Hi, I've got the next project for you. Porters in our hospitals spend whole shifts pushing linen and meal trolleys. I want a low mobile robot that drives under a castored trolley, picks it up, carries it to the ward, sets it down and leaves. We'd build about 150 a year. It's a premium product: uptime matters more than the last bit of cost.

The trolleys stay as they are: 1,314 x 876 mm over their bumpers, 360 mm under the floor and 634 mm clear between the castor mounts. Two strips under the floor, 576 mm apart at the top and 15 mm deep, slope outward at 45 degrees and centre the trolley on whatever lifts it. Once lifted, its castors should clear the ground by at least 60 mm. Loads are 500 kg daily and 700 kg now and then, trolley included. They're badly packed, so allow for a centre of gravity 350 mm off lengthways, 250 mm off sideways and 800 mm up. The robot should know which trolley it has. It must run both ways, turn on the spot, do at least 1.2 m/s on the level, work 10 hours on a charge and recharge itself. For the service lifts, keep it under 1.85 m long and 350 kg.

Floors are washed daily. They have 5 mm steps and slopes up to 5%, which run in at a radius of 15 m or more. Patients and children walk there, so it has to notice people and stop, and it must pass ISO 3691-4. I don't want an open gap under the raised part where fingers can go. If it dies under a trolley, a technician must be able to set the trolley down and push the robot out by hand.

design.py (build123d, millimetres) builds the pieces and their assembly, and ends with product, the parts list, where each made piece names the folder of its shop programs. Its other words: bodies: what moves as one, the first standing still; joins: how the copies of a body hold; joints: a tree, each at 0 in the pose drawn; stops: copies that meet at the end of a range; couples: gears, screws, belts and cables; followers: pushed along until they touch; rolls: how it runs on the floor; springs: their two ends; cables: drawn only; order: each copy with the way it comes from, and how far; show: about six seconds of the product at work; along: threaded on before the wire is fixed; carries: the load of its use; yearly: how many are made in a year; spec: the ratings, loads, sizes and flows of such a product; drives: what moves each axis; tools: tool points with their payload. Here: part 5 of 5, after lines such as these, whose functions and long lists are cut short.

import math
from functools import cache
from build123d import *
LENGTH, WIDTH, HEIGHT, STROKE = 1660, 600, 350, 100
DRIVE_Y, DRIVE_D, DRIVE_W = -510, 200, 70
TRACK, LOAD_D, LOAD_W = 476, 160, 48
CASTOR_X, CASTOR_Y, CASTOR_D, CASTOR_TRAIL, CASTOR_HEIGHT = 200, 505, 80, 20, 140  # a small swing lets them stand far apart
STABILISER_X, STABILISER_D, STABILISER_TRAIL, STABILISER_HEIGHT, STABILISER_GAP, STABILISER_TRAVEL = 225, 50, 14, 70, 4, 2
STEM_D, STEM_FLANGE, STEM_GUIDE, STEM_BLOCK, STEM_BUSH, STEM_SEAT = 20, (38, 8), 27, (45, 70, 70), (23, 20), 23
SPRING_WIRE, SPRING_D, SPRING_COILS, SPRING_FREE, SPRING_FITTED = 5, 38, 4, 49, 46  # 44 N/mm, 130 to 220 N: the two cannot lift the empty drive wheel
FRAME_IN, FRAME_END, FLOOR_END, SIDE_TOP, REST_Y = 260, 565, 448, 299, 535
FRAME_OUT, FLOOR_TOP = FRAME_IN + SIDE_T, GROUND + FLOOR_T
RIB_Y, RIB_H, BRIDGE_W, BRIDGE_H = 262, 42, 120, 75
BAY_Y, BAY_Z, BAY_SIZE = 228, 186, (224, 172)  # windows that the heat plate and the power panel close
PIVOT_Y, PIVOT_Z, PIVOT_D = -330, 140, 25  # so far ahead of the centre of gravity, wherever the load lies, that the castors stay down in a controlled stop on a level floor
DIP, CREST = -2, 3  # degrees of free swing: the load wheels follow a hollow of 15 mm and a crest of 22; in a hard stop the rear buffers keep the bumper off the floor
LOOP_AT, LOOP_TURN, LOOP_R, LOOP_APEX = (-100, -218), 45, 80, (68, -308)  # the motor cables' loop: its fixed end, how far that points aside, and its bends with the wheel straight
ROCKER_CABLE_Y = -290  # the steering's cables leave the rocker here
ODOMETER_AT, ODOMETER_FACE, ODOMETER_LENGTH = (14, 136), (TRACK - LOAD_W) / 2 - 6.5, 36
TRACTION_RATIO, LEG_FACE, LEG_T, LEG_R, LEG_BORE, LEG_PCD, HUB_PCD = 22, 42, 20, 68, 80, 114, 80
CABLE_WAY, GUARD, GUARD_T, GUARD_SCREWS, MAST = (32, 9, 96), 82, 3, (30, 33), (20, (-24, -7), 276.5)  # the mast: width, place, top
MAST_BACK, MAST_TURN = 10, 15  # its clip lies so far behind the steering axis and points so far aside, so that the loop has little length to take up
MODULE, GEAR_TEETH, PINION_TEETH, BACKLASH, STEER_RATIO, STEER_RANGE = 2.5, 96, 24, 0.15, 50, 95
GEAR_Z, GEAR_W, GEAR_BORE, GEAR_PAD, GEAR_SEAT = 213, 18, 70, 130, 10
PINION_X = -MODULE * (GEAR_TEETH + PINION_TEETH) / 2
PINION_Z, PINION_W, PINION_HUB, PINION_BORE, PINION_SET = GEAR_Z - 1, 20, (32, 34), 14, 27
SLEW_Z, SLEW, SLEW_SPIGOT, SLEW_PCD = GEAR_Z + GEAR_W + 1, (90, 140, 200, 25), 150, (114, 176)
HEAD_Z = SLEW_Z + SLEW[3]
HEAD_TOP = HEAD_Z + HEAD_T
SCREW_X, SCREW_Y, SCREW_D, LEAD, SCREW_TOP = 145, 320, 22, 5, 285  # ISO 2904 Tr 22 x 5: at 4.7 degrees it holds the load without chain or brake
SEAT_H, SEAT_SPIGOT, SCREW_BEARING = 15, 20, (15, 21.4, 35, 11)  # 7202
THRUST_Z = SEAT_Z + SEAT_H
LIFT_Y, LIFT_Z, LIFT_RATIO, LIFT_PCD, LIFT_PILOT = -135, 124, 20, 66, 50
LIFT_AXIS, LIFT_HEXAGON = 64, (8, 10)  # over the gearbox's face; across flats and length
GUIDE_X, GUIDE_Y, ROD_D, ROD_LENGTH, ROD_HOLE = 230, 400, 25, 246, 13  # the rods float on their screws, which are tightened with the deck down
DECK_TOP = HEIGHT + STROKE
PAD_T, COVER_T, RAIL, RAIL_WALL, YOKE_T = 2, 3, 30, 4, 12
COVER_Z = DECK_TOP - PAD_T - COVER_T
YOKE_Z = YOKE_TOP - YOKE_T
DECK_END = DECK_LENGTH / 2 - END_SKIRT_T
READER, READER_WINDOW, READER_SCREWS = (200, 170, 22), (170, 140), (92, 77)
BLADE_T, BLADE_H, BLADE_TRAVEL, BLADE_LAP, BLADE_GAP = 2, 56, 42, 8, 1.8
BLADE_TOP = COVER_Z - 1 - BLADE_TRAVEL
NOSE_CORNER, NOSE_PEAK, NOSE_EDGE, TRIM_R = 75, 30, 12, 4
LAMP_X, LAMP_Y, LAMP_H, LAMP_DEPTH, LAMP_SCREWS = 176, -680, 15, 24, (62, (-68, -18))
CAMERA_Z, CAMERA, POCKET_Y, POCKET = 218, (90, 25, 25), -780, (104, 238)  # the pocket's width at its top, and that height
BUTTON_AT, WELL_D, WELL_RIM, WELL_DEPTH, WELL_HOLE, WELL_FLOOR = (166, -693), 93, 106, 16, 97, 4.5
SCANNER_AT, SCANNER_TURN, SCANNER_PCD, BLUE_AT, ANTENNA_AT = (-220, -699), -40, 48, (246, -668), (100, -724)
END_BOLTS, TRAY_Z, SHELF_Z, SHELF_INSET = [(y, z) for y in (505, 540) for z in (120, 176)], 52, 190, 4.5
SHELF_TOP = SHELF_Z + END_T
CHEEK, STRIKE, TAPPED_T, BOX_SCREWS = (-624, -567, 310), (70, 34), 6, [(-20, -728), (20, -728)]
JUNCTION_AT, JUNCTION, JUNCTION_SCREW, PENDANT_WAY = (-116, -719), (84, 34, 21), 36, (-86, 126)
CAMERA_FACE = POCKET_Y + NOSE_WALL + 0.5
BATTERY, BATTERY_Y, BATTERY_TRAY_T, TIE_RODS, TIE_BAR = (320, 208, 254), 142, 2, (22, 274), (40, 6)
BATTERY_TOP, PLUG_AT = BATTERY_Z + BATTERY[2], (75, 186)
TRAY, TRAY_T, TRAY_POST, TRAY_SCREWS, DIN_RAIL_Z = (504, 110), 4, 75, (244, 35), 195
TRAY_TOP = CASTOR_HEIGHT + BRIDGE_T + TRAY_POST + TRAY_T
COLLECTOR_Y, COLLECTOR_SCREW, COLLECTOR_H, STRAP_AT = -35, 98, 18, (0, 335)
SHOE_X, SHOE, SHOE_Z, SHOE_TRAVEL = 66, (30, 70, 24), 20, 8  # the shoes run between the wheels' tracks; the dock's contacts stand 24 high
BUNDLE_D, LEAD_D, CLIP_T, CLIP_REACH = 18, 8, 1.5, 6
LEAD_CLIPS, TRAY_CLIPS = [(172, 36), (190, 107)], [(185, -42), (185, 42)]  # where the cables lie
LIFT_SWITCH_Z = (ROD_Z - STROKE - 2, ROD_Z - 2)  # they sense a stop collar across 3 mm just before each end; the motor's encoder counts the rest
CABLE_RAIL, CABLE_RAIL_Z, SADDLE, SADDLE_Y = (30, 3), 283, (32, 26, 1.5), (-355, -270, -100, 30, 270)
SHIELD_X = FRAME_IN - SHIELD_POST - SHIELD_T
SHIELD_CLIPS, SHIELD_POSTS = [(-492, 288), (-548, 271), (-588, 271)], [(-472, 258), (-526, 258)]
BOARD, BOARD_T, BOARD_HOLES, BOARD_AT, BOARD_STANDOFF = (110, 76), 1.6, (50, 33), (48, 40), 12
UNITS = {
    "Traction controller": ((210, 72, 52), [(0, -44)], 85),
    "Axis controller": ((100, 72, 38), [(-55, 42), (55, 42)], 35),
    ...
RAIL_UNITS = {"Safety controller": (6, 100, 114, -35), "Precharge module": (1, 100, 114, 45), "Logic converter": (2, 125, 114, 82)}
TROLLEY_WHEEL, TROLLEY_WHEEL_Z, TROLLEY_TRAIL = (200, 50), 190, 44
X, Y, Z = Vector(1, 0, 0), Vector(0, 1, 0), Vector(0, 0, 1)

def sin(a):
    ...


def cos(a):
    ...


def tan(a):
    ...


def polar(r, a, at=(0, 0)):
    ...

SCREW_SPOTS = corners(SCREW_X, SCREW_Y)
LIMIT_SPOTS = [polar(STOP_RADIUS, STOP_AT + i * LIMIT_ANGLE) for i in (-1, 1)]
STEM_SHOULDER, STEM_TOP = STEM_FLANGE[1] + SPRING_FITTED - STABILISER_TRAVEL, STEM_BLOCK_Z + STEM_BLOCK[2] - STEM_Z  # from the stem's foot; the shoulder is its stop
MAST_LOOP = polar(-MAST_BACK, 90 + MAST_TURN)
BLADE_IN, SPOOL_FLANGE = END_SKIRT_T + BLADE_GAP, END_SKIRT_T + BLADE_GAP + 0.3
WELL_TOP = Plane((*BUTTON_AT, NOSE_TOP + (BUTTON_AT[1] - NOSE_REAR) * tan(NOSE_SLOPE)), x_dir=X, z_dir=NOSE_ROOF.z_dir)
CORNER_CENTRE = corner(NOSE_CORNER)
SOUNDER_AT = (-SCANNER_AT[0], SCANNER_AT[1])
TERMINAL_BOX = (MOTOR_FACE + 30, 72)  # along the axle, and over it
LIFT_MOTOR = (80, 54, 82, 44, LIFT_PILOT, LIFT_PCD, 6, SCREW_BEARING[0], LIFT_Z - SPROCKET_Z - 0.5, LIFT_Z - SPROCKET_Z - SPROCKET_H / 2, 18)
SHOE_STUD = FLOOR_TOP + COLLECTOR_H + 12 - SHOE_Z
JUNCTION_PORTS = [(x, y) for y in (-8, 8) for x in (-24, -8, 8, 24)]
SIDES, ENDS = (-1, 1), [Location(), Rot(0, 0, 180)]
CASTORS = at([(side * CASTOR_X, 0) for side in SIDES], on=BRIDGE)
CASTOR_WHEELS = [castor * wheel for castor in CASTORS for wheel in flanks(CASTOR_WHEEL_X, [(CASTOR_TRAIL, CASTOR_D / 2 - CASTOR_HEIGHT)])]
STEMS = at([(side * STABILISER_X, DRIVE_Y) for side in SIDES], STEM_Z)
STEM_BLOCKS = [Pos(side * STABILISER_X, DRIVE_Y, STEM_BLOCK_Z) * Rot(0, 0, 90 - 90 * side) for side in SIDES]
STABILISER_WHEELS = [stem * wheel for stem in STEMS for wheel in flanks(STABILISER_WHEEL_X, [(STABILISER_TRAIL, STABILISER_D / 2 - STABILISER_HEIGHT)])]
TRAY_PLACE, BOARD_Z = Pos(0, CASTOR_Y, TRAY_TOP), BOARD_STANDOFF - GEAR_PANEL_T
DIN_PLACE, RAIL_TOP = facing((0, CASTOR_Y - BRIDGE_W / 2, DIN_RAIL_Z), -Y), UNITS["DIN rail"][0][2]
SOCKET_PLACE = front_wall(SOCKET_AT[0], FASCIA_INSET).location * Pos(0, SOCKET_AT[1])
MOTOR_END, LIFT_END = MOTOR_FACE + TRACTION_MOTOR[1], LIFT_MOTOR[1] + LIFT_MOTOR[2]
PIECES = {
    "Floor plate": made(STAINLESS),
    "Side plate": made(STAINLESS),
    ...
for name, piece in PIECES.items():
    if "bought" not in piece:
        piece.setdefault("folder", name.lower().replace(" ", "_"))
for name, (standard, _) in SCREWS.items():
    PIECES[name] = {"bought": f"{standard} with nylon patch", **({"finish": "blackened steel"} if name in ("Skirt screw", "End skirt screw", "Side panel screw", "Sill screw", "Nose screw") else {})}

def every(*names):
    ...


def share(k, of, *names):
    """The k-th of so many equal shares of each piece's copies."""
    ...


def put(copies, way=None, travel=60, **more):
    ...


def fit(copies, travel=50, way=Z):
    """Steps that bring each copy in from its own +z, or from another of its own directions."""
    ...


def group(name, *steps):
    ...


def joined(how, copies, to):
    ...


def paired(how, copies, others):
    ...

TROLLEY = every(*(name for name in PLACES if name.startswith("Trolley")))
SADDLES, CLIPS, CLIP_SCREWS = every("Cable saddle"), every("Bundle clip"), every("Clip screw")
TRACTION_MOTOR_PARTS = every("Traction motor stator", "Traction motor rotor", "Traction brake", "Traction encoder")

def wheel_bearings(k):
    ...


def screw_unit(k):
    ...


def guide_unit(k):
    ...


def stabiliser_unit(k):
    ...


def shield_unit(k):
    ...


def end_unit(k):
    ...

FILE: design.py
def end_covers(k):
    own, out = lambda *names: share(k, 2, *names), Y * (2 * k - 1)
    return [group(f"fascia {k + 1}", put(own("Scanner fascia")), fit([("Pendant socket-1", "Charge socket-1")[k]], 30), fit(own("Socket nut"), 30)),
            *(put(copies, out + X * side * (1 - 2 * k), 120) for copies, side in (([f"@fascia {k + 1}"], -1), (own("Lamp fascia"), 1))), *fit(own("Fascia screw")),
            put(own("Lamp lens"), Z), *fit(own("Lens screw")), put(own("LED strip"), Z, 30), put(own("Service hatch"), out), *fit(own("Hatch lock"), 30),
            group(f"nose {k + 1}", put(own("Nose cover")), fit(own("Roof doubler"), 20, -Z), fit(own("Button well")), fit(own("Emergency stop button")), fit(own("Stop contact block"), 30, -Z)),
            put([f"@nose {k + 1}"], path=[[0, 0, 130], list(out * 300)]), *fit(own("Nose sleeve"), 20), *fit(own("Nose screw"), 30)]


ORDER = group(
    "all",
    # frame
    put(["Floor plate-1"]), *(group(f"side {k + 1}", put(share(k, 2, "Side plate")), fit(share(k, 2, "End frame weld nut"), 20)) for k in range(2)),
    group("bridge", put(["Castor bridge-1"]), fit("Castor weld nut", 60)), put(["@side 1"], Z), put(["@bridge"], X), put(["@side 2"], X), put(every("Floor rib"), Z, 300), put(["Battery tray-1"], Z, 300),
    *([group(f"wheel box {k + 1}", put(share(k, 2, "Wheel arch")), put(share(k, 2, "Wheel wall"), -side * X, 20)), put([f"@wheel box {k + 1}"], Z, 300)] for k, side in enumerate(SIDES)),
    put(["Castor hood-1"], Z, 300),
    fit("Lift end switch", 30), fit("Lift switch screw", 20), fit("Rocker buffer", 20),
    put(every("Charge collector", "Charge shoe"), Z), fit("Collector screw"), fit("Lead clip", 20), fit(CLIP_SCREWS[len(CLIPS):], 20), put(["Antistatic strap-1"], -Z, 10), fit("Strap screw"),
    *(put(share(k, 2, "Castor plate", "Castor fork", "Castor hub", "Castor tyre"), Y, 200) for k in range(2)),
    [put(every("Castor screw")[k::2], path=[[0, 0, -24], [side * 15, 0, 0], [0, 0, -130]]) for k, side in enumerate(SIDES)],
    *([screw_unit(k), put([f"@lift screw {k + 1}"], Z, 300)] for k in range(4)), fit("Housing screw"), fit("Chain guide", 260), fit("Chain guide screw", 70),
    # rocker with the steered unit
    group("steered unit", put(["Drive leg-1"]), put(["Leg dowel-1", "Diamond pin-1"], Z, 30), put(["Steering gear-1"], Z), fit("Leg screw"), fit("Foot screw"), put(["Steering stop pin-1"], Z),
          put(every("Slewing bearing inner ring", "Slewing bearing outer ring"), Z), fit("Inner ring screw"),
          put(["Cable guard-1"], -Z, 200), fit("Guard screw", 20), fit(CLIPS[:1], 20), fit(CLIP_SCREWS[:1], 20),
          put(every("Traction gearbox housing", "Traction gearbox output", "Traction gearbox input"), -X),
          put(TRACTION_MOTOR_PARTS, X), fit("Traction motor screw", 120), put(every("Drive wheel rim", "Drive wheel tyre"), -X, 90), fit("Wheel screw")),
    group("steering drive", put(["Steering mount-1"]), put(["Mount dowel-1", "Diamond pin-2"], Z, 30),
          put(every("Steering gearbox housing", "Steering gearbox output", "Steering gearbox input"), -Z, 80), fit("Steering motor screw", 80),
          put(every("Steering motor stator", "Steering motor rotor"), -Z), fit("Steering flange screw", 90),
          fit("Pinion key", 40, X), put(["Steering pinion-1"], Z), fit("Pinion set screw", 30), put(["Encoder magnet-1"], Z, 30)),
    group("rocker", put(every("Rocker tube")), put(["Rocker beam-1"], -X), put(["Rocker beam-2"], X), fit("Pivot boss"), put(["Head plate-1", "Loop bracket-1"], Z),
          fit("Inner pivot bush", 90), fit("Flanged pivot bush"), put(every("Steering stop post"), Z), put(["@steered unit"], -Z, 260), fit("Outer ring screw"),
          put(["@steering drive"], -Z, 240), fit("Steering mount screw"), put(["Steering encoder-1"], Z), fit("Encoder screw"), fit("Steering limit switch"),
          fit("Limit switch nut"), put(["Edge trim-1"], Y, 20), fit(CLIPS[1:2], 20), fit(CLIP_SCREWS[1:2], 20),
          *([stabiliser_unit(k), put([f"@stabiliser {k + 1}"], side * X)] for k, side in enumerate(SIDES)), fit("Stabiliser screw")),
    put(["@rocker"], Z, 340), put(every("Pivot shim"), Z, 180), fit("Pivot pin", 110), fit("Keeper plate", 20, -Y), fit("Keeper screw"),

    *(put(share(k, 2, "Stabiliser head", "Stabiliser fork", "Stabiliser hub", "Stabiliser tyre"), -Z, 80) for k in range(2)),
    [put([f"Wheel axle-{n}"], path=[[-side * 90, 0, 0], [0, -75, 0], [0, 0, 300]]) for n, side in zip((1, 2), SIDES)], fit("Outer spacer", 80),
    fit("Odometer sensor", 30), fit("Odometer nut", 20),
    *([group(f"load wheel {n}", put([f"Load wheel hub-{n}", f"Load wheel tyre-{n}"]), put(wheel_bearings(n), -side * X), put([f"Inner spacer-{n}"], side * X),
             put(wheel_bearings(n + 2), side * X), put([f"Odometer ring-{n}"], -side * X)), put([f"@load wheel {n}"], side * X, 80)] for n, side in zip((1, 2), SIDES)),
    fit("Axle locknut", 30),
    # lift
    group("lift drive", put(["Lift bracket-1"]), put(every("Lift gearbox housing", "Lift gearbox output", "Lift gearbox input"), Z),
          put(every("Lift motor stator", "Lift motor rotor", "Lift brake", "Lift encoder"), X), fit("Lift flange screw", 130),
          fit("Lift motor screw"), put(["Sprocket spacer-6"], -Z), put(["Sprocket spacer-5"], -Z), fit(["Sprocket key-5"], 20, X), put(["Sprocket-5"], -Z), fit("Sprocket washer", 20), fit("Sprocket screw", 20)),
    put(["@lift drive"], Z, 300), fit("Lift bracket washer", 280), fit("Lift bracket screw", 280), put(["Lift chain-1"], in_place="threaded"),
    *([guide_unit(k), put([f"@guide {k + 1}"], Z, 200)] for k in range(4)), fit("Guide block screw"),
    put(every("Cable rail"), Z), fit("Cable rail screw", 20), fit(SADDLES, 10),
    *([shield_unit(k), put([f"@shield {k + 1}"], Z)] for k in range(2)), fit("Shield screw", 20),
    # electrics
    group("heat plate", put(["Heat plate-1"]), fit("Traction controller"), fit("Axis controller"), fit("Controller screw")), put(["@heat plate"], -X, 80),
    group("power panel", put(["Power panel-1"]), fit("Board standoff", 20, -Z), fit("Contactor"), fit("Main fuse"), fit("Logic fuse"), fit("Switchgear screw"), fit("Lamp board"), fit("Board screw")),
    put(["@power panel"], X, 80), fit("Gear panel screw"),
    fit("DIN rail", 20), fit("DIN rail screw", 20), *(fit(name, 20) for name in RAIL_UNITS), fit("Tray post", 20),
    group("electronics", put(["Electronics tray-1"]), fit("Computer"), fit("Radio"), fit("Release battery"), fit("Computer screw"), fit(CLIPS[2:4], 20), fit(CLIP_SCREWS[2:4], 20)),
    put(["@electronics"], Z, 200), fit("Tray screw"),
    put(every("Tie rod"), Z, 30),
    *([end_unit(k), put([f"@end {k + 1}"], Y * (2 * k - 1), 260)] for k in range(2)), put(every("End frame shim"), -Z, 200), fit("End frame screw"),
    # deck
    group("deck frame", put(every("Cross rail", "End rail")), fit("Deck rail", 60, X), put(every("Deck yoke"), -Z), fit("End skirt"), fit("End skirt screw"),
          *([group(f"blade {k + 1}", put(share(k, 2, "Drop blade")), fit(share(k, 2, "Blade stud"), 20, -Z), fit(share(k, 2, "Blade washer"), 20, -Z)), put([f"@blade {k + 1}"], side * Y, 30)]
            for k, side in enumerate(SIDES)), fit("Blade spool", 20), fit("Spool nut", 20)),
    put(["@deck frame"], Z), fit("Carrier screw"), fit("Guide rod washer", 20), fit("Guide rod screw"),
    # the battery goes in, and is changed, through the deck frame, raised or lowered
    put(["Battery-1"], Z, 420), put(["Battery plug-1"], path=[[0, 12, 0], [0, 0, 95], [0, -80, 0], [0, 0, 160]]),
    put(["Tie bar-1"], path=[[0, 0, 30], [0, -100, 0], [0, 0, 140]]), fit("Tie rod nut", 30),
    group("deck cover", put(["Deck cover-1"]), put(["RFID reader-1"], -Z), fit("Reader screw"), fit("Reader window"), fit("Grip pad")), put(["@deck cover"], Z), fit("Deck cover screw"),
    fit("Side skirt"), fit("Skirt screw"),
    # covers
    *(end_covers(k) for k in range(2)),
    *([group(f"sill {k + 1}", put([f"Sill-{k + 1}"]), put([f"Slot cover-{k + 1}"], Z, 20)), put([f"@sill {k + 1}"], -side * X)] for k, side in enumerate(SIDES)), fit("Sill screw"), fit("Panel post", 20), fit("Side panel"), fit("Side panel screw"), fit("Access plug", 20),
    put(TROLLEY, Z, 420),
)["steps"]

JOINS = [
    # the welds are TIG fillets
    *joined("weld", every("Side plate", "Floor rib", "Battery tray"), ["Floor plate-1"]), *joined("weld", every("Floor rib", "Castor bridge"), every("Side plate")),
    *joined("weld", every("Wheel arch", "Wheel wall", "Castor hood"), ["Floor plate-1"]), ["Castor hood-1", "Castor bridge-1", "weld"],
    *paired("weld", 2 * every("Wheel arch"), every("Wheel wall", "Side plate")),
    *joined("weld", every("Rocker tube", "Head plate"), every("Rocker beam")), *paired("weld", every("Pivot boss"), every("Rocker beam")), ["Loop bracket-1", "Rocker tube-1", "weld"],
    *joined("weld", every("Cross rail", "End rail", "Deck yoke"), every("Deck rail")), *paired("weld", every("Deck yoke"), every("Cross rail")),
    *(join for k in range(2) for join in (*joined("weld", share(k, 2, "Bumper tray", "Nose shelf"), share(k, 2, "End bulkhead")),
                                          *joined("weld", share(k, 2, "Nose cheek", "Lock strike", "Roof post"), share(k, 2, "Nose shelf")),
                                          *joined("weld", share(k, 2, "Roof bar"), share(k, 2, "Nose cheek")), *joined("press", share(k, 2, "Blade stud"), share(k, 2, "Drop blade")))),
    *paired("weld", every("Slot cover"), every("Sill")), *paired("glue", every("Roof doubler"), every("Nose cover")),
    *joined("weld", every("Castor weld nut"), ["Castor bridge-1"]), *(join for k in range(2) for join in joined("weld", share(k, 2, "End frame weld nut"), share(k, 2, "Side plate"))),
    *paired("press", every("Inner pivot bush", "Flanged pivot bush"), 2 * every("Pivot boss")), *paired("press", every("Guide bush"), every("Guide block")),
    *paired("press", every("Stabiliser bush"), 2 * every("Stabiliser block")),
    *joined("press", ["Leg dowel-1", "Diamond pin-1"], ["Drive leg-1"]), *joined("press", ["Mount dowel-1", "Diamond pin-2"], ["Steering mount-1"]),
    ["Steering stop pin-1", "Steering gear-1", "press"], *joined("press", every("Steering stop post"), ["Head plate-1"]),
    *paired("press", every("Wheel bearing outer ring"), 2 * every("Load wheel hub")),
    *joined("press", every("Board standoff"), ["Power panel-1"]),
    *paired("glue", every("Odometer ring"), every("Load wheel hub")), ["Encoder magnet-1", "Steering gearbox output-1", "glue"],
    *paired("glue", every("Stop ring"), every("Stop collar", "Guide block")), *joined("glue", every("Grip pad"), ["Deck cover-1"]), ["Reader window-1", "RFID reader-1", "glue"],
    *paired("glue", every("LED strip"), every("Lamp lens")), *paired("glue", every("Button well"), every("Nose cover")),
    *paired("clamp", every("Touch edge"), every("Bumper tray")), ["Edge trim-1", "Head plate-1", "clamp"], *joined("snap", every(*RAIL_UNITS), ["DIN rail-1"]),
    *paired("snap", every("Access plug"), every("Side panel")),
    *paired("glue", SADDLES, [rail for rail in every("Cable rail") for _ in SADDLE_Y]),
    ["Battery plug-1", "Battery-1", "press"],  # its sprung contacts hold it and it pulls out by hand
]

BODIES = {
    "frame": ["Floor plate-1"],
    "rocker": every("Rocker beam", "Rocker tube", "Head plate", "Loop bracket", "Edge trim", "Pivot boss", "Inner pivot bush", "Flanged pivot bush", "Wheel axle", "Outer spacer", "Inner spacer",
                    "Wheel bearing inner ring", "Axle locknut", "Odometer sensor", "Odometer nut", "Steering stop post", "Steering limit switch", "Limit switch nut",
                    "Slewing bearing outer ring", "Outer ring screw",
                    "Steering mount", "Mount dowel", "Steering mount screw", "Steering gearbox housing", "Steering motor stator", "Steering motor screw", "Steering flange screw",
                    "Steering encoder", "Encoder screw", "Pivot shim", "Stabiliser block", "Stabiliser bush", "Stabiliser spring", "Stabiliser screw") + ["Diamond pin-2", CLIPS[1], CLIP_SCREWS[1]],
    "steered unit": every("Drive leg", "Traction gearbox housing", "Traction motor stator", "Traction brake", "Traction encoder", "Traction motor screw", "Steering gear", "Leg dowel",
                          "Leg screw", "Foot screw", "Cable guard", "Guard screw", "Steering stop pin", "Slewing bearing inner ring", "Inner ring screw") + ["Diamond pin-1", CLIPS[0], CLIP_SCREWS[0]],
    "drive wheel": every("Traction gearbox output", "Drive wheel rim", "Drive wheel tyre", "Wheel screw"),
    "traction rotor": every("Traction motor rotor", "Traction gearbox input"),
    "pinion": every("Steering gearbox output", "Pinion key", "Steering pinion", "Pinion set screw", "Encoder magnet"),
    "steering rotor": every("Steering motor rotor", "Steering gearbox input"),
    **{f"load wheel {n}": [*share(n - 1, 2, "Load wheel hub", "Load wheel tyre", "Odometer ring"), *every("Wheel bearing outer ring")[n - 1::2]] for n in (1, 2)},
    **{f"castor fork {n}": [f"Castor fork-{n}"] for n in (1, 2)},
    **{f"castor wheel {n}": share(n - 1, 4, "Castor hub", "Castor tyre") for n in (1, 2, 3, 4)},
    **{f"stabiliser {n}": share(n - 1, 2, "Stabiliser stem", "Stabiliser washer", "Stabiliser nut", "Stabiliser head") for n in (1, 2)},
    **{f"stabiliser fork {n}": [f"Stabiliser fork-{n}"] for n in (1, 2)},
    **{f"stabiliser wheel {n}": share(n - 1, 4, "Stabiliser hub", "Stabiliser tyre") for n in (1, 2, 3, 4)},
    **{f"shoe {n}": [f"Charge shoe-{n}"] for n in (1, 2)},
    "deck": [*every("Lead nut", "Nut carrier", "Lead nut screw", "Carrier screw", "Guide rod", "Stop collar", "Collar screw", "Guide rod washer", "Guide rod screw", "Deck yoke", "Deck rail", "Cross rail",
                    "End rail", "Deck cover", "Deck cover screw", "Grip pad", "RFID reader", "Reader screw", "Reader window", "Side skirt", "Skirt screw", "End skirt",
                    "End skirt screw"), *share(0, 2, "Stop ring")],
    **{f"blade {n}": share(n - 1, 2, "Drop blade", "Blade stud", "Blade washer", "Blade spool", "Spool nut") for n in (1, 2)},
    **{f"screw {n}": [*(f"{name}-{n}" for name in ("Lead screw", "Sprocket key", "Sprocket", "Sprocket spacer", "Screw locknut")), *every("Screw bearing inner ring")[n - 1::4]]
       for n in (1, 2, 3, 4)},
    "lift shaft": ["Lift gearbox output-1", "Sprocket key-5", "Sprocket-5", "Sprocket spacer-5", "Sprocket spacer-6", "Sprocket washer-1", "Sprocket screw-1"],
    "lift rotor": every("Lift motor rotor", "Lift gearbox input"),
    "trolley": TROLLEY,
}


def hinge(name, on, point, axis, moves=None, **more):
    return {"name": name, "type": "hinge", "on": on, "moves": moves or name, "at": list(point), "axis": list(axis), **more}


def slide(name, on, point, low, high, moves=None, **more):
    return {"name": name, "type": "slide", "on": on, "moves": moves or name, "at": list(point), "axis": [0, 0, 1], "range": [low, high], **more}


LEAVE_TURNS = 2.5
LEAVE = LEAVE_TURNS * math.pi * DRIVE_D
SPLAY = -round(math.degrees(math.atan2(CASTOR_X, CASTOR_Y)))  # of the castors in a turn on the spot
DRIVE_CENTRE, PINION_AXIS = (0, DRIVE_Y, DRIVE_D / 2), (PINION_X, DRIVE_Y, PINION_Z)
JOINTS = [
    hinge("rocker", "frame", (0, PIVOT_Y, PIVOT_Z), X, range=[DIP, CREST], holds_by="load"),  # the floor sets it
    hinge("steering", "rocker", (0, DRIVE_Y, SLEW_Z + SLEW[3] / 2), Z, "steered unit", range=[-STEER_RANGE, STEER_RANGE]),
    hinge("traction", "steered unit", DRIVE_CENTRE, X, "drive wheel"),
    hinge("traction rotor", "steered unit", DRIVE_CENTRE, X),
    hinge("pinion", "rocker", PINION_AXIS, Z),
    hinge("steering rotor", "rocker", PINION_AXIS, Z),
    *(hinge(f"load wheel {n}", "rocker", (side * TRACK / 2, 0, LOAD_D / 2), X) for n, side in zip((1, 2), SIDES)),
    *(hinge(f"castor swivel {k + 1}", "frame", castor.position - 20 * Z, Z, f"castor fork {k + 1}") for k, castor in enumerate(CASTORS)),
    *(hinge(f"castor wheel {k + 1}", f"castor fork {k // 2 + 1}", wheel.position, X) for k, wheel in enumerate(CASTOR_WHEELS)),
    *(slide(f"stabiliser {k + 1}", "rocker", stem.position + Z * (STEM_TOP - STEM_BLOCK[2] / 2), 0, STABILISER_TRAVEL, holds_by="load") for k, stem in enumerate(STEMS)),
    *(hinge(f"stabiliser swivel {k + 1}", f"stabiliser {k + 1}", stem.position - 7 * Z, Z, f"stabiliser fork {k + 1}") for k, stem in enumerate(STEMS)),
    *(hinge(f"stabiliser wheel {k + 1}", f"stabiliser fork {k // 2 + 1}", wheel.position, X) for k, wheel in enumerate(STABILISER_WHEELS)),
    *(slide(f"shoe {n}", "frame", (side * SHOE_X, COLLECTOR_Y, FLOOR_TOP + 4), 0, SHOE_TRAVEL, holds_by="load") for n, side in zip((1, 2), SIDES)),
    slide("lift", "frame", (0, 0, YOKE_Z), -STROKE, 0, "deck"),
    *(hinge(f"screw {k + 1}", "frame", (*spot, THRUST_Z + SCREW_BEARING[3]), Z) for k, spot in enumerate(SCREW_SPOTS)),
    hinge("lift shaft", "frame", (0, LIFT_Y, LIFT_Z), Z),
    hinge("lift rotor", "frame", (LIFT_END / 2, LIFT_Y, LIFT_Z + LIFT_AXIS), X),
    *(slide(f"blade {n}", "deck", (0, side * (DECK_END + BLADE_IN), BLADE_TOP), 0, BLADE_TRAVEL + 1) for n, side in zip((1, 2), SIDES)),
    {"name": "trolley", "type": "slide", "on": "deck", "moves": "trolley", "at": [0, 0, DECK_TOP], "axis": [0, 1, 0], "range": [0, LEAVE], "lifts_off": True, "comes_out": True},
]

COUPLES = [
    {"follows": "traction rotor", "drive": "traction", "ratio": TRACTION_RATIO, "between": ["Traction gearbox input-1", "Traction gearbox output-1"], "unit": True},
    {"follows": "pinion", "drive": "steering", "ratio": -GEAR_TEETH / PINION_TEETH, "between": ["Steering pinion-1", "Steering gear-1"]},
    {"follows": "steering rotor", "drive": "pinion", "ratio": STEER_RATIO, "between": ["Steering gearbox input-1", "Steering gearbox output-1"], "unit": True},
    *({"follows": f"screw {n}", "drive": "screw 1", "between": [f"Sprocket-{n}", "Sprocket-1"], "belt": "Lift chain-1"} for n in (2, 3, 4)),
    *({"follows": f"screw {n}", "drive": "lift", "ratio": -360 / LEAD, "between": [f"Lead screw-{n}", f"Lead nut-{n}"], "unit": True} for n in (1, 2, 3, 4)),
    {"follows": "lift shaft", "drive": "screw 1", "between": ["Sprocket-5", "Sprocket-1"], "belt": "Lift chain-1", "crossed": True},
    {"follows": "lift rotor", "drive": "lift shaft", "ratio": LIFT_RATIO, "between": ["Lift gearbox input-1", "Lift gearbox output-1"], "unit": True},
]


# ---------------------------------------------------------------- wiring
# Supply rails
#   Battery, 24 V 120 Ah: plug, 100 A fuse, isolator. 16 mm2.
#   Drive rail, 24 V, 65 A with all three motors at their rating and 120 A for seconds: two contactors in series, then the traction controller. 16 mm2.
#   The precharge module bridges the contactors with 4.7 ohm for half a second before they close.
#   The axis controllers, which have their own 30 A fuses, hang on the traction controller's terminals by short two-core links.
#   Charge rail, 24 V 40 A: floor shoes and a third contactor, so that the shoes are dead until it has docked. 16 mm2.
#   Service charge, 24 V 20 A: the socket in the rear fascia lies straight on the isolator and the battery's minus, past every contactor, so that it wakes a flat battery. 4 mm2.
#   Logic rail, 24 V 6 A from the converter, behind a 10 A fuse: computer 1.5 A, safety controller with scanners and coils 2 A, radio 0.3 A, lamp board 0.7 A,
#   release battery 0.2 A, and 0.6 A for the logic of the three controllers, which so keep their encoders and the bus while the contactors are open.
#   The lamp board makes its own 3.3 V, 0.1 A; the cameras take 5 V 0.4 A from the computer.
#   Release rail, 24 V 1 A from the release battery: key and hold-down button on the manual control box, then the traction controller's release input.
#   It opens the traction brake alone, so that the robot can be pushed with the contactors open or the main battery dead. The lift's brake has a hand release.
# Drives
#   Traction motor, 35 A and 95 A peak: traction controller, three 10 mm2 cores. Its brake (1 A) and encoder share a fourth cable.
#   Steering motor, 11 A and 22 A peak: first axis controller, 2.5 mm2. Hall encoder, absolute encoder and two limit switches each have a cable to it.
#   Lift motor, 19 A and 32 A peak, with its brake (0.5 A): second axis controller, 2.5 mm2. Encoder and two end switches each have a cable to it.
# Stop circuit
#   Stop buttons, touch edges and scanners reach the safety controller on two channels, through each nose's junction box and trunk.
#   The two wheel encoders go straight to it, and it watches every stop by them.
#   A scanner's field: the motor brakes at 0.8 m/s2 and the three controllers go to safe torque off. The contactors stay shut, and it drives on when the field is clear.
#   Stop button or touch edge: the motor brakes, then, at rest or after 2 s, both contactors drop and the brakes close. Reset is on the manual control box.
# Others
#   Corner lamps, blue lamps and sounder: lamp board. Cameras, RFID reader, radio, the scanners' contours (Ethernet) and the CAN bus: computer. Nothing has a fan.

RED, BLACK, ORANGE, GREY, YELLOW, VIOLET = (f"{colour} rubber" for colour in ("#c0281e", "black", "#e07020", "grey", "#e0c020", "#6a3d9a"))
BEND = 3.25  # radius, in diameters


def cable(d, finish, *way):
    """A cable by its corners, which are rounded. A body's name among them carries the corners that follow; the stretch before it is free. A number is the radius of those that follow."""
    points, bodies, radii, body, radius = [], [], [], "frame", BEND * d
    for item in way:
        if isinstance(item, str):
            body = item
        elif isinstance(item, (int, float)):
            radius = item
        else:
            points.append(Vector(item))
            bodies.append(body)
            radii.append(radius)
    ways = [(b - a).normalized() for a, b in zip(points, points[1:])]
    through = [(bodies[0], points[0], ways[0])]
    for k, (p, a, b) in enumerate(zip(points[1:], ways, ways[1:]), 1):
        half = a.get_angle(b) / 2
        start, end = p - a * (radii[k] * tan(half)), p + b * (radii[k] * tan(half))
        if (start - through[-1][1]).length > 1:
            through.append((bodies[k], start, a))
        if half > 25:
            through.append((bodies[k], p + (b - a).normalized() * (radii[k] * (1 / cos(half) - 1)), (a + b).normalized()))
        through.append((bodies[k], end, b))
    if (points[-1] - through[-1][1]).length < 1:
        through.pop()
    through.append((bodies[-1], points[-1], ways[-1]))
    return {"d": d, "finish": finish, "through": [[body, [round(v, 2) for v in p], [round(v, 3) for v in way]] for body, p, way in through]}


def turned_round(way):
    return [(-x, -y, z) for x, y, z in way]


def beside(way, aside, up):
    """The corners of one cable in a level bundle."""
    ways = [(Vector(b) - Vector(a)).normalized() for a, b in zip(way, way[1:])]
    return [Vector(p) + (a + b).cross(Z) * (aside / (1 + a.dot(b))) + Z * up for p, a, b in zip(way, [ways[0], *ways], [*ways, ways[-1]])]


# Terminals
STUD_X, FUSE_X = (FRAME_OUT - UNITS[name][0][2] for name in ("Contactor", "Main fuse"))
BLADE_FUSE_X, BLADE_FUSE_Z = FRAME_OUT - UNITS["Logic fuse"][0][2], BAY_Z + UNITS["Logic fuse"][1][0][1]
TRACTION_X, AXIS_X = (UNITS[name][0][2] - FRAME_OUT for name in ("Traction controller", "Axis controller"))
K1, K2, K3 = (BAY_Y - u for u, _ in UNITS["Contactor"][1])
LUG_X, LUG_Z, STUD_HIGH, STUD_LOW, FUSE_Z = STUD_X + 3, 160.5, 154, 122, BAY_Z + UNITS["Main fuse"][1][0][1]
POWER_ROW, CONTROL_ROW, MOTOR_ROW, SIGNAL_ROW = 162, 122, 208, 248
UNIT_FRONT, UNIT_BACK, RADIO_TOP = CASTOR_Y - 47, CASTOR_Y + 47, TRAY_TOP + UNITS["Radio"][0][2]
MODULE_STEP = CASTOR_Y - BRIDGE_W / 2 - RAIL_TOP - RAIL_UNITS["Safety controller"][2] + 12
BATTERY_BACK = BATTERY_Y + BATTERY[1] / 2
BOARD_PLUGS = {"supply": (-36, 24), "bus": (-12, 24), "rear": (12, 24), "front": (36, 24)}
BOX_BACK, PORT_Z, TRUNK_Z, HIGH_LANE, POWER_LANE = JUNCTION_AT[1] + JUNCTION[1] / 2, SHELF_TOP + JUNCTION[2] + 10, SHELF_TOP + 11, 292, 228
BOX_Y, IN_CLIP = BOX_SCREWS[0][1], BUNDLE_D / 2 + CLIP_T


def board_plug(name, x):
    u, v = BOARD_PLUGS[name]
    y, z = BAY_Y - BOARD_AT[0] - u, BAY_Z + BOARD_AT[1] + v
    return (FRAME_OUT - BOARD_Z - BOARD_T, y, z), (x, y, z)


def port(k, z):
    x, y = JUNCTION_AT[0] + JUNCTION_PORTS[k][0], JUNCTION_AT[1] + JUNCTION_PORTS[k][1]
    return (x, y, z), (x, y, PORT_Z)


def out_of(name, x, y, z):
    """Up from a terminal on top of a rail unit."""
    return (x, y, DIN_RAIL_Z + RAIL_UNITS[name][1] / 2), (x, y, z)


def into(name, x, y, z):
    return out_of(name, x, y, z)[::-1]


def link(d, finish, lane, *terminals):
    """From one controller's terminal (y, z) to another's."""
    (a, a_out), (b, b_out) = (((TRACTION_X if z < BAY_Z else AXIS_X, y, z), (lane, y, z)) for y, z in terminals)
    return cable(d, finish, a, a_out, b_out, b)


def to_left_bay(x, z, lane, y, face, row=None, start=LIFT_Y - 15):
    """From the rocker, past the lift motor and the battery, into a controller."""
    return ("frame", (x, start, z), (x, -30 + 0.7 * (x + 100), z), (lane, 10 + 0.7 * (lane + 190), z),
            *([(lane, 60, z), (lane, 108, row)] if row else []), (lane, y, row or z), (face, y, row or z))


MAST_Z, CORE_D = MAST[2] + IN_CLIP, 6.5


def past_mast(run):
    """A point on the axis of the mast's clip."""
    return *polar(run, 90 + MAST_TURN, (MAST_LOOP[0], DRIVE_Y + MAST_LOOP[1])), MAST_Z


def past_bracket(run):
    """A point on the axis of the loop bracket's clip."""
    return *polar(run, 90 + LOOP_TURN, LOOP_AT), MAST_Z


# 375 of the loop lie free between its clips. It bends on 80 with the wheel straight, and on no less than 65, 3.6 diameters of the sleeve, from lock to lock
SLACK_LOOP = [past_mast(42), (*LOOP_APEX, MAST_Z), past_bracket(-24)]


def through_steering(k, finish, y, row):
    """From the motor's terminal box, over the cable guard, and up in a bow to its mast. The level loop from there takes the swing."""
    aside, up, lane = 7 * (k % 2) - 3.5, 3.5 - 7 * (k // 2), 7 * (2 * (k % 2) + k // 2)
    x, z, abreast = TERMINAL_BOX[0], GEAR_Z + 4, -aside - 2 * up
    foot = (aside - abreast * sin(MAST_TURN)) / cos(MAST_TURN)
    bow, first, apex, last, out = beside([past_mast(-59 - up), *SLACK_LOOP, past_bracket(35 + 1.5 * up)], aside, up)
    return cable(CORE_D, finish, "steered unit", (x, DRIVE_Y + abreast, DRIVE_D / 2 + TERMINAL_BOX[1]), (x, DRIVE_Y + abreast, z), (foot, DRIVE_Y + abreast, z), BEND * CORE_D + 3.5 + up, bow,
                 LOOP_R - aside, first, "rocker", LOOP_R + aside, apex, LOOP_R - aside, last, BEND * CORE_D, out, *to_left_bay(lane - 132, 214, lane - 189, y, TRACTION_X, row, LIFT_Y + 35))


def into_front_nose(x, z, aside, up):
    """Out of the last saddle and through the shield's clips: beside the head plate, over the stabiliser and under the drop blade."""
    out, ((y0, high), (y1, low), (y2, _)) = math.copysign(SHIELD_X - IN_CLIP + aside, x), SHIELD_CLIPS
    return (x, -GUIDE_Y - 40, z), (out, y0 + 20, high + up), (out, y0 - 14, high + up), (out, y1 + 14, low + up), (out, y2 - 30, low + up)


def charge_lead(n, side, finish, end):
    """Clipped to the floor plate, under the chain."""
    z, top, ((x0, y0), (x1, y1)) = FLOOR_TOP + CLIP_T + LEAD_D / 2, SHOE_Z + SHOE_STUD - 3, LEAD_CLIPS
    way = [(x0, COLLECTOR_Y, 52), (x0, y0 - 25, z), (x0, y0 + 20, z), (x1, y1 - 22, z), (x1, y1 + 16, z), (abs(end[0]), K3, z)]
    return cable(LEAD_D, finish, f"shoe {n}", (side * (SHOE_X + 5), COLLECTOR_Y, top), (side * (SHOE_X + 25), COLLECTOR_Y, top), "frame", *((side * x, y, z) for x, y, z in way), end)


def from_lift_motor(x, z):
    return (LIFT_END - 20 + x, LIFT_Y, LIFT_Z + LIFT_AXIS + LIFT_MOTOR[0] / 2 + 14), (LIFT_END - 20 + x, LIFT_Y, z)


def from_socket(y, up=0):
    """From the socket in the front fascia through the bulkhead's grommet."""
    x, z = PENDANT_WAY
    return [(u, v, z + up) for u, v, _ in (*SOCKET_BACK, (x, -725, z), (x, y, z))]


LED_AT = [polar(NOSE_CORNER + 0.5 - LAMP_DEPTH - r, -40, CORNER_CENTRE) for r in (0, 14)]
LED_Z, STOP_TERMINAL = SHELF_TOP + LAMP_H / 2, WELL_TOP.from_local_coords((-16, 0, -WELL_DEPTH - WELL_FLOOR - 28))
SOCKET_BACK = [tuple((SOCKET_PLACE * Pos(0, 0, -z)).position) for z in (18, 42)]
SCANNER_PLUGS = [[(SCANNER_AT[0] + i * 4, SCANNER_AT[1], z) for z in (SHELF_Z, 250)] for i in SIDES]
NOSE_WIRING = [
    (6, YELLOW, [*SCANNER_PLUGS[1], *port(4, 250)]),
    (5, YELLOW, [tuple(STOP_TERMINAL), (-40, STOP_TERMINAL.Y, STOP_TERMINAL.Z), *port(6, STOP_TERMINAL.Z)]),
    (4, YELLOW, [(-270.4, -660, 37), (-122, -670, 37), (-122, -670, 262), *port(5, 262)]),  # touch edge
    (3, GREY, [(-LED_AT[0][0], LED_AT[0][1], LED_Z), (-LED_AT[1][0], LED_AT[1][1], LED_Z), (-LED_AT[1][0], LED_AT[1][1], 238), *port(0, 238)]),
    (3, GREY, [(*LED_AT[0], LED_Z), (*LED_AT[1], LED_Z), (*LED_AT[1], 282), (170, -727, 282), *port(2, 282)]),
    (3, GREY, [(BLUE_AT[0] - 6, BLUE_AT[1], 44), (222, BLUE_AT[1], 37), (170, -636, 37), (170, -636, 228), (100, -670, 290), (-60, -670, 290), *port(1, 290)]),
]
CAMERA_BACK = (-38, CAMERA_FACE + CAMERA[2], CAMERA_Z)
ANTENNA_FOOT = (ANTENNA_AT[0], ANTENNA_AT[1] + 11, TRUNK_Z)
SAFETY, PRECHARGE, CONVERTER = RAIL_UNITS
ISOLATOR_X, ISOLATOR_Z = [TRAY_CLIPS[0][0] + i * LEAD_D / 2 for i in SIDES], TRAY_TOP + IN_CLIP
LIMIT_TOPS = [[(u * out, DRIVE_Y + v, HEAD_Z + z) for out, z in ((1, 25.5), (1, 36), (1.2, 36))] for u, v in LIMIT_SPOTS]

CABLES = [
    # battery, fuse, isolator, contactors, controllers
    cable(8, RED, (PLUG_AT[0] + 35, 262, FUSE_Z), (FUSE_X, 262, FUSE_Z)),
    cable(8, RED, (FUSE_X, 318, FUSE_Z), (ISOLATOR_X[1], 318, FUSE_Z), (ISOLATOR_X[1], 400, ISOLATOR_Z), (ISOLATOR_X[1], 610, ISOLATOR_Z), (52, 655, ISOLATOR_Z), (52, -BOX_Y, ISOLATOR_Z), (52, -BOX_Y, SHELF_Z)),
    cable(8, RED, (-52, -BOX_Y, SHELF_Z), (-52, -BOX_Y, ISOLATOR_Z), (-52, 660, ISOLATOR_Z), (ISOLATOR_X[0], 595, ISOLATOR_Z), (ISOLATOR_X[0], 425, ISOLATOR_Z), (183, 360, STUD_HIGH), (183, K1, STUD_HIGH),
          (STUD_X, K1, STUD_HIGH)),
    cable(8, RED, (LUG_X, K1 - 6, STUD_LOW), (LUG_X, K2 + 6, STUD_LOW)),
    cable(8, RED, (LUG_X, K2, LUG_Z), (LUG_X, K2, 190), (170, 254, 190), (-40, 254, 190), (-120, 254, POWER_ROW), (TRACTION_X, 254, POWER_ROW)),
    cable(8, BLACK, (PLUG_AT[0] - 35, 263, FUSE_Z), (-70, 263, FUSE_Z), (-150, 263, POWER_ROW), (TRACTION_X, 263, POWER_ROW)),
    *(link(7, BLACK, -189, (y, POWER_ROW), (y, MOTOR_ROW)) for y in (200, 285)),
    *(cable(3, RED, (x, MODULE_STEP, STUD_HIGH), (x, y, STUD_HIGH), (LUG_X, y, STUD_HIGH), (LUG_X, stud, STUD_HIGH)) for x, y, stud in ((50, 278, K1 - 6), (40, 268, K2 + 6))),  # precharge
    cable(3, GREY, *out_of(PRECHARGE, 45, 343, 256), *into(SAFETY, 22, 343, 256)),
    # charging
    charge_lead(2, 1, RED, (LUG_X, K3, STUD_LOW - 6)), charge_lead(1, -1, BLACK, (TRACTION_X - 4, K3, CONTROL_ROW - 9)),
    cable(8, RED, (LUG_X, K3, LUG_Z), (LUG_X, K3, 204), (LUG_X, K1, 204), (LUG_X, K1, LUG_Z)),
    cable(5, RED, *turned_round(from_socket(-678, 2.6)), (-PENDANT_WAY[0], 678, 252), (-45, 690, 252), (-45, -BOX_Y, 252), (-45, -BOX_Y, SHELF_Z)),
    cable(5, BLACK, *turned_round(from_socket(-664, -2.6)), (-PENDANT_WAY[0], 664, 245), (TRAY_CLIPS[0][0], 590, 245), *((TRAY_CLIPS[0][0], y, ISOLATOR_Z + 6.2) for y in (570, 260)),
          (150, 260, 240), (125, 260, 264), (PLUG_AT[0] - 23, 260, 264), (PLUG_AT[0] - 23, 260, FUSE_Z + 19)),
    # logic supply
    cable(5, RED, (LUG_X, K1 + 6, STUD_HIGH), (LUG_X, 342, STUD_HIGH), (LUG_X, 342, BLADE_FUSE_Z), (LUG_X, 308, BLADE_FUSE_Z), (BLADE_FUSE_X, 308, BLADE_FUSE_Z)),
    cable(5, RED, (BLADE_FUSE_X, 272, BLADE_FUSE_Z), (199, 272, BLADE_FUSE_Z), (199, 360, BLADE_FUSE_Z), (150, 360, 275), *into(CONVERTER, 98, 360, 275)),
    cable(5, BLACK, (PLUG_AT[0], 270, FUSE_Z), (PLUG_AT[0], 290, FUSE_Z), (PLUG_AT[0], 312, 250), (PLUG_AT[0], MODULE_STEP, 250)),
    cable(5, GREY, *out_of(CONVERTER, 66, 355, 275), *into(SAFETY, 22, 355, 275)),
    cable(5, GREY, *out_of(CONVERTER, 76, 430, 275), (28, 480, 275), (28, 480, RADIO_TOP)),
    cable(5, GREY, *out_of(CONVERTER, 66, 410, 275), (25, 410, 275), (-50, 410, 255), (-50, UNIT_FRONT, 255)),
    cable(4, GREY, *out_of(CONVERTER, 95, 430, 275), (95, UNIT_FRONT, 275)),
    cable(5, GREY, *board_plug("supply", 192), (192, 372, 250), (150, 372, 275), *into(CONVERTER, 98, 372, 275)),
    cable(4, GREY, (70, MODULE_STEP, 140), (70, 283, 140), (-175, 283, 140), (-195, 283, CONTROL_ROW), (TRACTION_X, 283, CONTROL_ROW)),
    link(4, GREY, -198, (235, CONTROL_ROW), (256, MOTOR_ROW)), link(4, GREY, -212, (264, MOTOR_ROW + 7), (180, MOTOR_ROW + 7)),
    # brake release
    cable(4, RED, (140, UNIT_FRONT, 270), (140, 440, 270), (150, 420, 287), (189, 390, 286), *into_front_nose(189, 286, 0, -4), (214, -650, 230), (150, -695, 230), (56, -700, 222), (56, BOX_Y, 222), (56, BOX_Y, SHELF_Z)),
    cable(4, RED, (48, BOX_Y, SHELF_Z), (48, BOX_Y, 232), (48, -672, 232), (-60, -668, 236), (-140, -634, 245), (-190, -622, 252), *into_front_nose(-188, 282, -1.5, -6)[::-1], (-188, 300, 282), (-182, 300, CONTROL_ROW), (TRACTION_X, 300, CONTROL_ROW)),
    # motors and their sensors
    cable(BUNDLE_D, BLACK, "steered unit", past_mast(-8), LOOP_R, SLACK_LOOP[0], "rocker", *SLACK_LOOP[1:], past_bracket(8)),  # a woven sleeve round the loop, held in both clips
    *(through_steering(k, ORANGE, y, POWER_ROW) for k, y in enumerate((140, 170, 155))), through_steering(3, GREY, 190, CONTROL_ROW + 4),
    cable(7, ORANGE, "rocker", (PINION_X + 7, DRIVE_Y + 45, 68), (PINION_X + 7, -420, 68), (PINION_X + 7, -420, POWER_LANE), (-95, -375, POWER_LANE), (-95, ROCKER_CABLE_Y, POWER_LANE),
          *to_left_bay(-95, POWER_LANE, -198, 145, AXIS_X, MOTOR_ROW)),
    cable(5, GREY, "rocker", (PINION_X - 7, DRIVE_Y + 45, 68), (PINION_X - 7, -410, 68), (PINION_X - 7, -410, 240), (-106, -368, 240), (-106, ROCKER_CABLE_Y, 240),
          *to_left_bay(-106, SIGNAL_ROW, -197, 138, AXIS_X)),
    cable(5, VIOLET, "rocker", (PINION_X, DRIVE_Y + 16, HEAD_TOP + 16), (PINION_X, -440, HEAD_TOP + 16), (-138, -378, HEAD_TOP + 8), (-99, -338, SIGNAL_ROW), (-99, ROCKER_CABLE_Y, SIGNAL_ROW),
          *to_left_bay(-99, SIGNAL_ROW, -190, 152, AXIS_X)),
    *(cable(3, GREY, "rocker", *top, *((u, v, HEAD_TOP + 2) for u, v in way), (x - 34, -377, HEAD_TOP + 2), (x, -343, SIGNAL_ROW), (x, ROCKER_CABLE_Y, SIGNAL_ROW), *to_left_bay(x, SIGNAL_ROW, x - 92, y, AXIS_X))
      for top, way, x, y in zip(LIMIT_TOPS, ([(-128, -450)], [(128, -450), (100, -402), (-121, -402)]), (-92, -87), (166, 180))),
    cable(7, ORANGE, *from_lift_motor(-7, 268), (-7, -45, 250), (-120, 15, POWER_LANE), (-172, 25, POWER_LANE), (-172, 170, POWER_LANE), (-172, 205, MOTOR_ROW), (-172, 245, MOTOR_ROW), (AXIS_X, 245, MOTOR_ROW)),
    cable(5, GREY, *from_lift_motor(7, 277), (7, -35, 260), (-167, 30, 258), (-167, 265, 258), (AXIS_X, 265, 252)),
    *(cable(3, GREY, (3.5 - FRAME_IN, GUIDE_Y - 19, z), (3.5 - FRAME_IN, y, z), (AXIS_X - 5, y, row), (AXIS_X - 5, 327, row)) for z, y, row in zip(LIFT_SWITCH_Z, (345, 355), (243, 253))),

    # stop circuit
    *(cable(4, YELLOW, "rocker", (side * (ODOMETER_FACE - ODOMETER_LENGTH), *ODOMETER_AT), (side * 140, *ODOMETER_AT), (side * 140, ODOMETER_AT[0], 186), (side * 140, -80, 186),
            "frame", (side * 140, -80, 272), (side * 181, 0, 272), (side * 181, 385, 272), *into(SAFETY, x, 385, 272)) for side, x in zip(SIDES, (-75, 10))),
    cable(4, YELLOW, *out_of(SAFETY, 22, 394, 264), (198, 394, 264), (198, 394, 181), (198, 358, 181), (256, 345, 181), (256, K1 + 18, 181), (256, K1 + 18, 167)),  # the contactors' coils
    *(cable(4, YELLOW, (256, y - 20, 167), (256, y - 20, 181), (256, y - 52, 181), (256, y - 52, 167)) for y in (K1, K2)),
    cable(4, YELLOW, (-95, MODULE_STEP, 153), (-95, 275, 153), (-195, 275, CONTROL_ROW), (TRACTION_X, 275, CONTROL_ROW)),  # safe torque off, looped on to both axis controllers
    link(4, YELLOW, -180, (245, CONTROL_ROW + 4), (245, MOTOR_ROW - 7)), link(4, YELLOW, -210, (280, SIGNAL_ROW - 6), (195, SIGNAL_ROW - 6)),
    cable(10, YELLOW, *out_of(SAFETY, -90, 368, HIGH_LANE), (-185, 368, HIGH_LANE), *into_front_nose(-185, HIGH_LANE, -2.5, 3), (-142, -665, TRUNK_Z), (-142, BOX_BACK, TRUNK_Z)),
    cable(10, YELLOW, *out_of(SAFETY, -10, 425, 278), (-10, 475, 278), (-10, 525, 265), (-10, 610, 265), (142, 645, 270), (142, 668, TRUNK_Z), (142, -BOX_BACK, TRUNK_Z)),
    # CAN and Ethernet
    cable(5, VIOLET, (-190, UNIT_FRONT, SIGNAL_ROW), (-190, 310, SIGNAL_ROW), (AXIS_X, 310, SIGNAL_ROW)),
    link(5, VIOLET, -203, (245, SIGNAL_ROW), (210, SIGNAL_ROW)), link(5, VIOLET, -195, (213, MOTOR_ROW), (213, CONTROL_ROW)),
    cable(5, VIOLET, (-60, UNIT_FRONT, 255), (-60, BATTERY_BACK, 255)),
    cable(5, VIOLET, *board_plug("bus", 172), (172, 275, 262), (30, 275, 262), (30, BATTERY_BACK, 262)),
    cable(5, GREY, (-55, UNIT_BACK, 238), (-55, 575, 238), (-22, 575, 238), (-22, UNIT_BACK, 238)),
    cable(5, GREY, *out_of(SAFETY, -75, 420, 262), (-75, UNIT_FRONT, 262)),
    cable(5, GREY, (-196, UNIT_FRONT, 258), (-196, 425, 258), (-195, 375, 284), *into_front_nose(-195, 284, 4.5, -3), (SCANNER_PLUGS[0][0][0], -660, 250), *SCANNER_PLUGS[0][::-1]),  # scanners
    cable(5, GREY, (-120, UNIT_BACK, 250), (-120, 590, 250), (-SCANNER_PLUGS[0][0][0], 630, 250), *turned_round(SCANNER_PLUGS[0][::-1])),
    # the reader's cable rolls in a loop as the deck moves
    cable(5, GREY, "deck", (80, -50, COVER_Z - READER[2]), (80, -50, 400), (80, -200, 400), "frame", (80, -240, 250), (80, -30, 250), (189, 10, 278), (189, 402, 278), (-130, 402, 284), (-130, UNIT_FRONT, 255)),
    # noses
    *(cable(d, finish, *way) for d, finish, front in NOSE_WIRING for way in (front, turned_round(front))),
    cable(5, GREY, *from_socket(-678), (PENDANT_WAY[0], -678, 245), *port(7, 245)),
    cable(4, GREY, (*SOUNDER_AT, SHELF_Z), (*SOUNDER_AT, 242), (-60, -700, 242), *port(3, 242)),
    cable(5, GREY, (-52, BOX_Y, SHELF_Z), (-52, BOX_Y, TRUNK_Z + 2), (JUNCTION_AT[0] + JUNCTION[0] / 2, BOX_Y, TRUNK_Z + 2)),
    cable(6, GREY, *board_plug("front", 195), (195, 60, HIGH_LANE), *into_front_nose(195, HIGH_LANE, 3.5, 3), (140, -660, TRUNK_Z + 8), (-100, -660, TRUNK_Z + 8), (-100, BOX_BACK, TRUNK_Z)),
    cable(6, GREY, *board_plug("rear", 195), (195, 245, HIGH_LANE), (195, 450, HIGH_LANE), (205, 500, 262), (205, 580, 262), (205, 612, TRUNK_Z), (100, 660, TRUNK_Z), (100, -BOX_BACK, TRUNK_Z)),
    cable(4, BLACK, (-183, UNIT_FRONT, 258), (-183, 430, 258), (-195, 395, HIGH_LANE), *into_front_nose(-195, HIGH_LANE, 5.5, 3.5), (-200, -640, 281), (-150, -640, 281), (-110, -655, CAMERA_Z), (CAMERA_BACK[0], -655, CAMERA_Z), CAMERA_BACK),
    cable(4, BLACK, (-90, UNIT_BACK, 240), (-90, 600, 240), (-CAMERA_BACK[0], 600, CAMERA_Z), *turned_round([CAMERA_BACK])),
    cable(4, BLACK, (12, 468, RADIO_TOP), (12, 468, HIGH_LANE), (183, 380, HIGH_LANE), *into_front_nose(183, HIGH_LANE, -4, 3), (ANTENNA_AT[0], -680, TRUNK_Z), ANTENNA_FOOT),
    cable(4, BLACK, (0, UNIT_BACK, 232), (0, 585, 232), (0, 615, TRUNK_Z), (-ANTENNA_AT[0], 660, TRUNK_Z), *turned_round([ANTENNA_FOOT])),
]

product = {
    "name": "Under-ride hospital trolley carrier, mobile robot",
    "yearly": 150,
    "pieces": PIECES,
    "bodies": BODIES,
    "joins": JOINS,
    "joints": JOINTS,
    "couples": COUPLES,
    "stops": [{"joint": "lift", "at": 0, "between": ["Stop ring-1", "Guide block-1"]}, {"joint": "lift", "at": -STROKE, "between": ["Deck yoke-1", "Stop ring-5"]},
              {"joint": "rocker", "at": CREST, "between": ["Rocker beam-1", "Rocker buffer-1"]}, {"joint": "rocker", "at": DIP, "between": ["Rocker beam-1", "Rocker buffer-3"]},
              *({"joint": f"stabiliser {n}", "at": travel, "between": [f"Stabiliser {stop}-{n}", f"Stabiliser block-{n}"]} for n in (1, 2) for travel, stop in ((0, "washer"), (STABILISER_TRAVEL, "stem"))),
              *({"joint": f"shoe {n}", "at": travel, "between": [f"Charge shoe-{n}", "Charge collector-1"]} for n in (1, 2) for travel in (0, SHOE_TRAVEL))],
    "springs": [{"copy": f"Stabiliser spring-{k + 1}", "from": ["rocker", list(block.position)], "to": [f"stabiliser {k + 1}", list(block.position - Z * SPRING_FITTED)]} for k, block in enumerate(STEM_BLOCKS)],
    "followers": [{"joint": f"blade {n}", "between": [f"Drop blade-{n}", "Side plate-1"], "toward": -1} for n in (1, 2)],
    "drives": [
        {"joint": "traction", "by": ["Traction motor stator-1", "Traction motor rotor-1"], "rated": 45, "peak": 120, "speed": 802, "brake": True},  # 1.4 m/s
        {"joint": "steering", "by": ["Steering motor stator-1", "Steering motor rotor-1"], "rated": 80, "peak": 160, "speed": 60},
        {"joint": "lift", "by": ["Lift motor stator-1", "Lift motor rotor-1"], "rated": 9000, "peak": 15000, "speed": 12.5, "brake": True},  # as its controller limits it
    ],
    "tools": [{"on": "Deck cover-1", "at": [0, 0, COVER_Z + COVER_T], "payload_kg": 500}],
    "rolls": {"along": [0, -1, 0], "driven_by": "traction",
              "wheels": [["traction", "Drive wheel tyre-1"], *([f"load wheel {n}", f"Load wheel tyre-{n}"] for n in (1, 2)), *([f"castor wheel {n}", f"Castor tyre-{n}"] for n in (1, 2, 3, 4))]},
    "carries": [{"on": every("Grip pad"), "newtons": 6870}],  # 700 kg
    "cables": CABLES,
    "order": ORDER,
    "show": [
        {"move": {"traction": 180}, "seconds": 0.8},
        {"move": {"lift": TROLLEY_WHEEL[0] / 2 - TROLLEY_WHEEL_Z}, "seconds": 1.2},
        {"move": {"traction": 180 + 360 * LEAVE_TURNS, "trolley": LEAVE}, "seconds": 1.8},
        {"move": {"steering": 90, "castor swivel 1": -90 - SPLAY, "castor swivel 2": -90 + SPLAY, "lift": 0}, "seconds": 1.2},
        {"move": {"steering": 0, "castor swivel 1": 0, "castor swivel 2": 0, "lift": -STROKE}, "seconds": 1.2},
    ],
    "spec": {"grams": 298000, "volts": 24, "watts": 200, "run_hours": 10},  # with its battery and without the trolley; watts is the mean draw
}
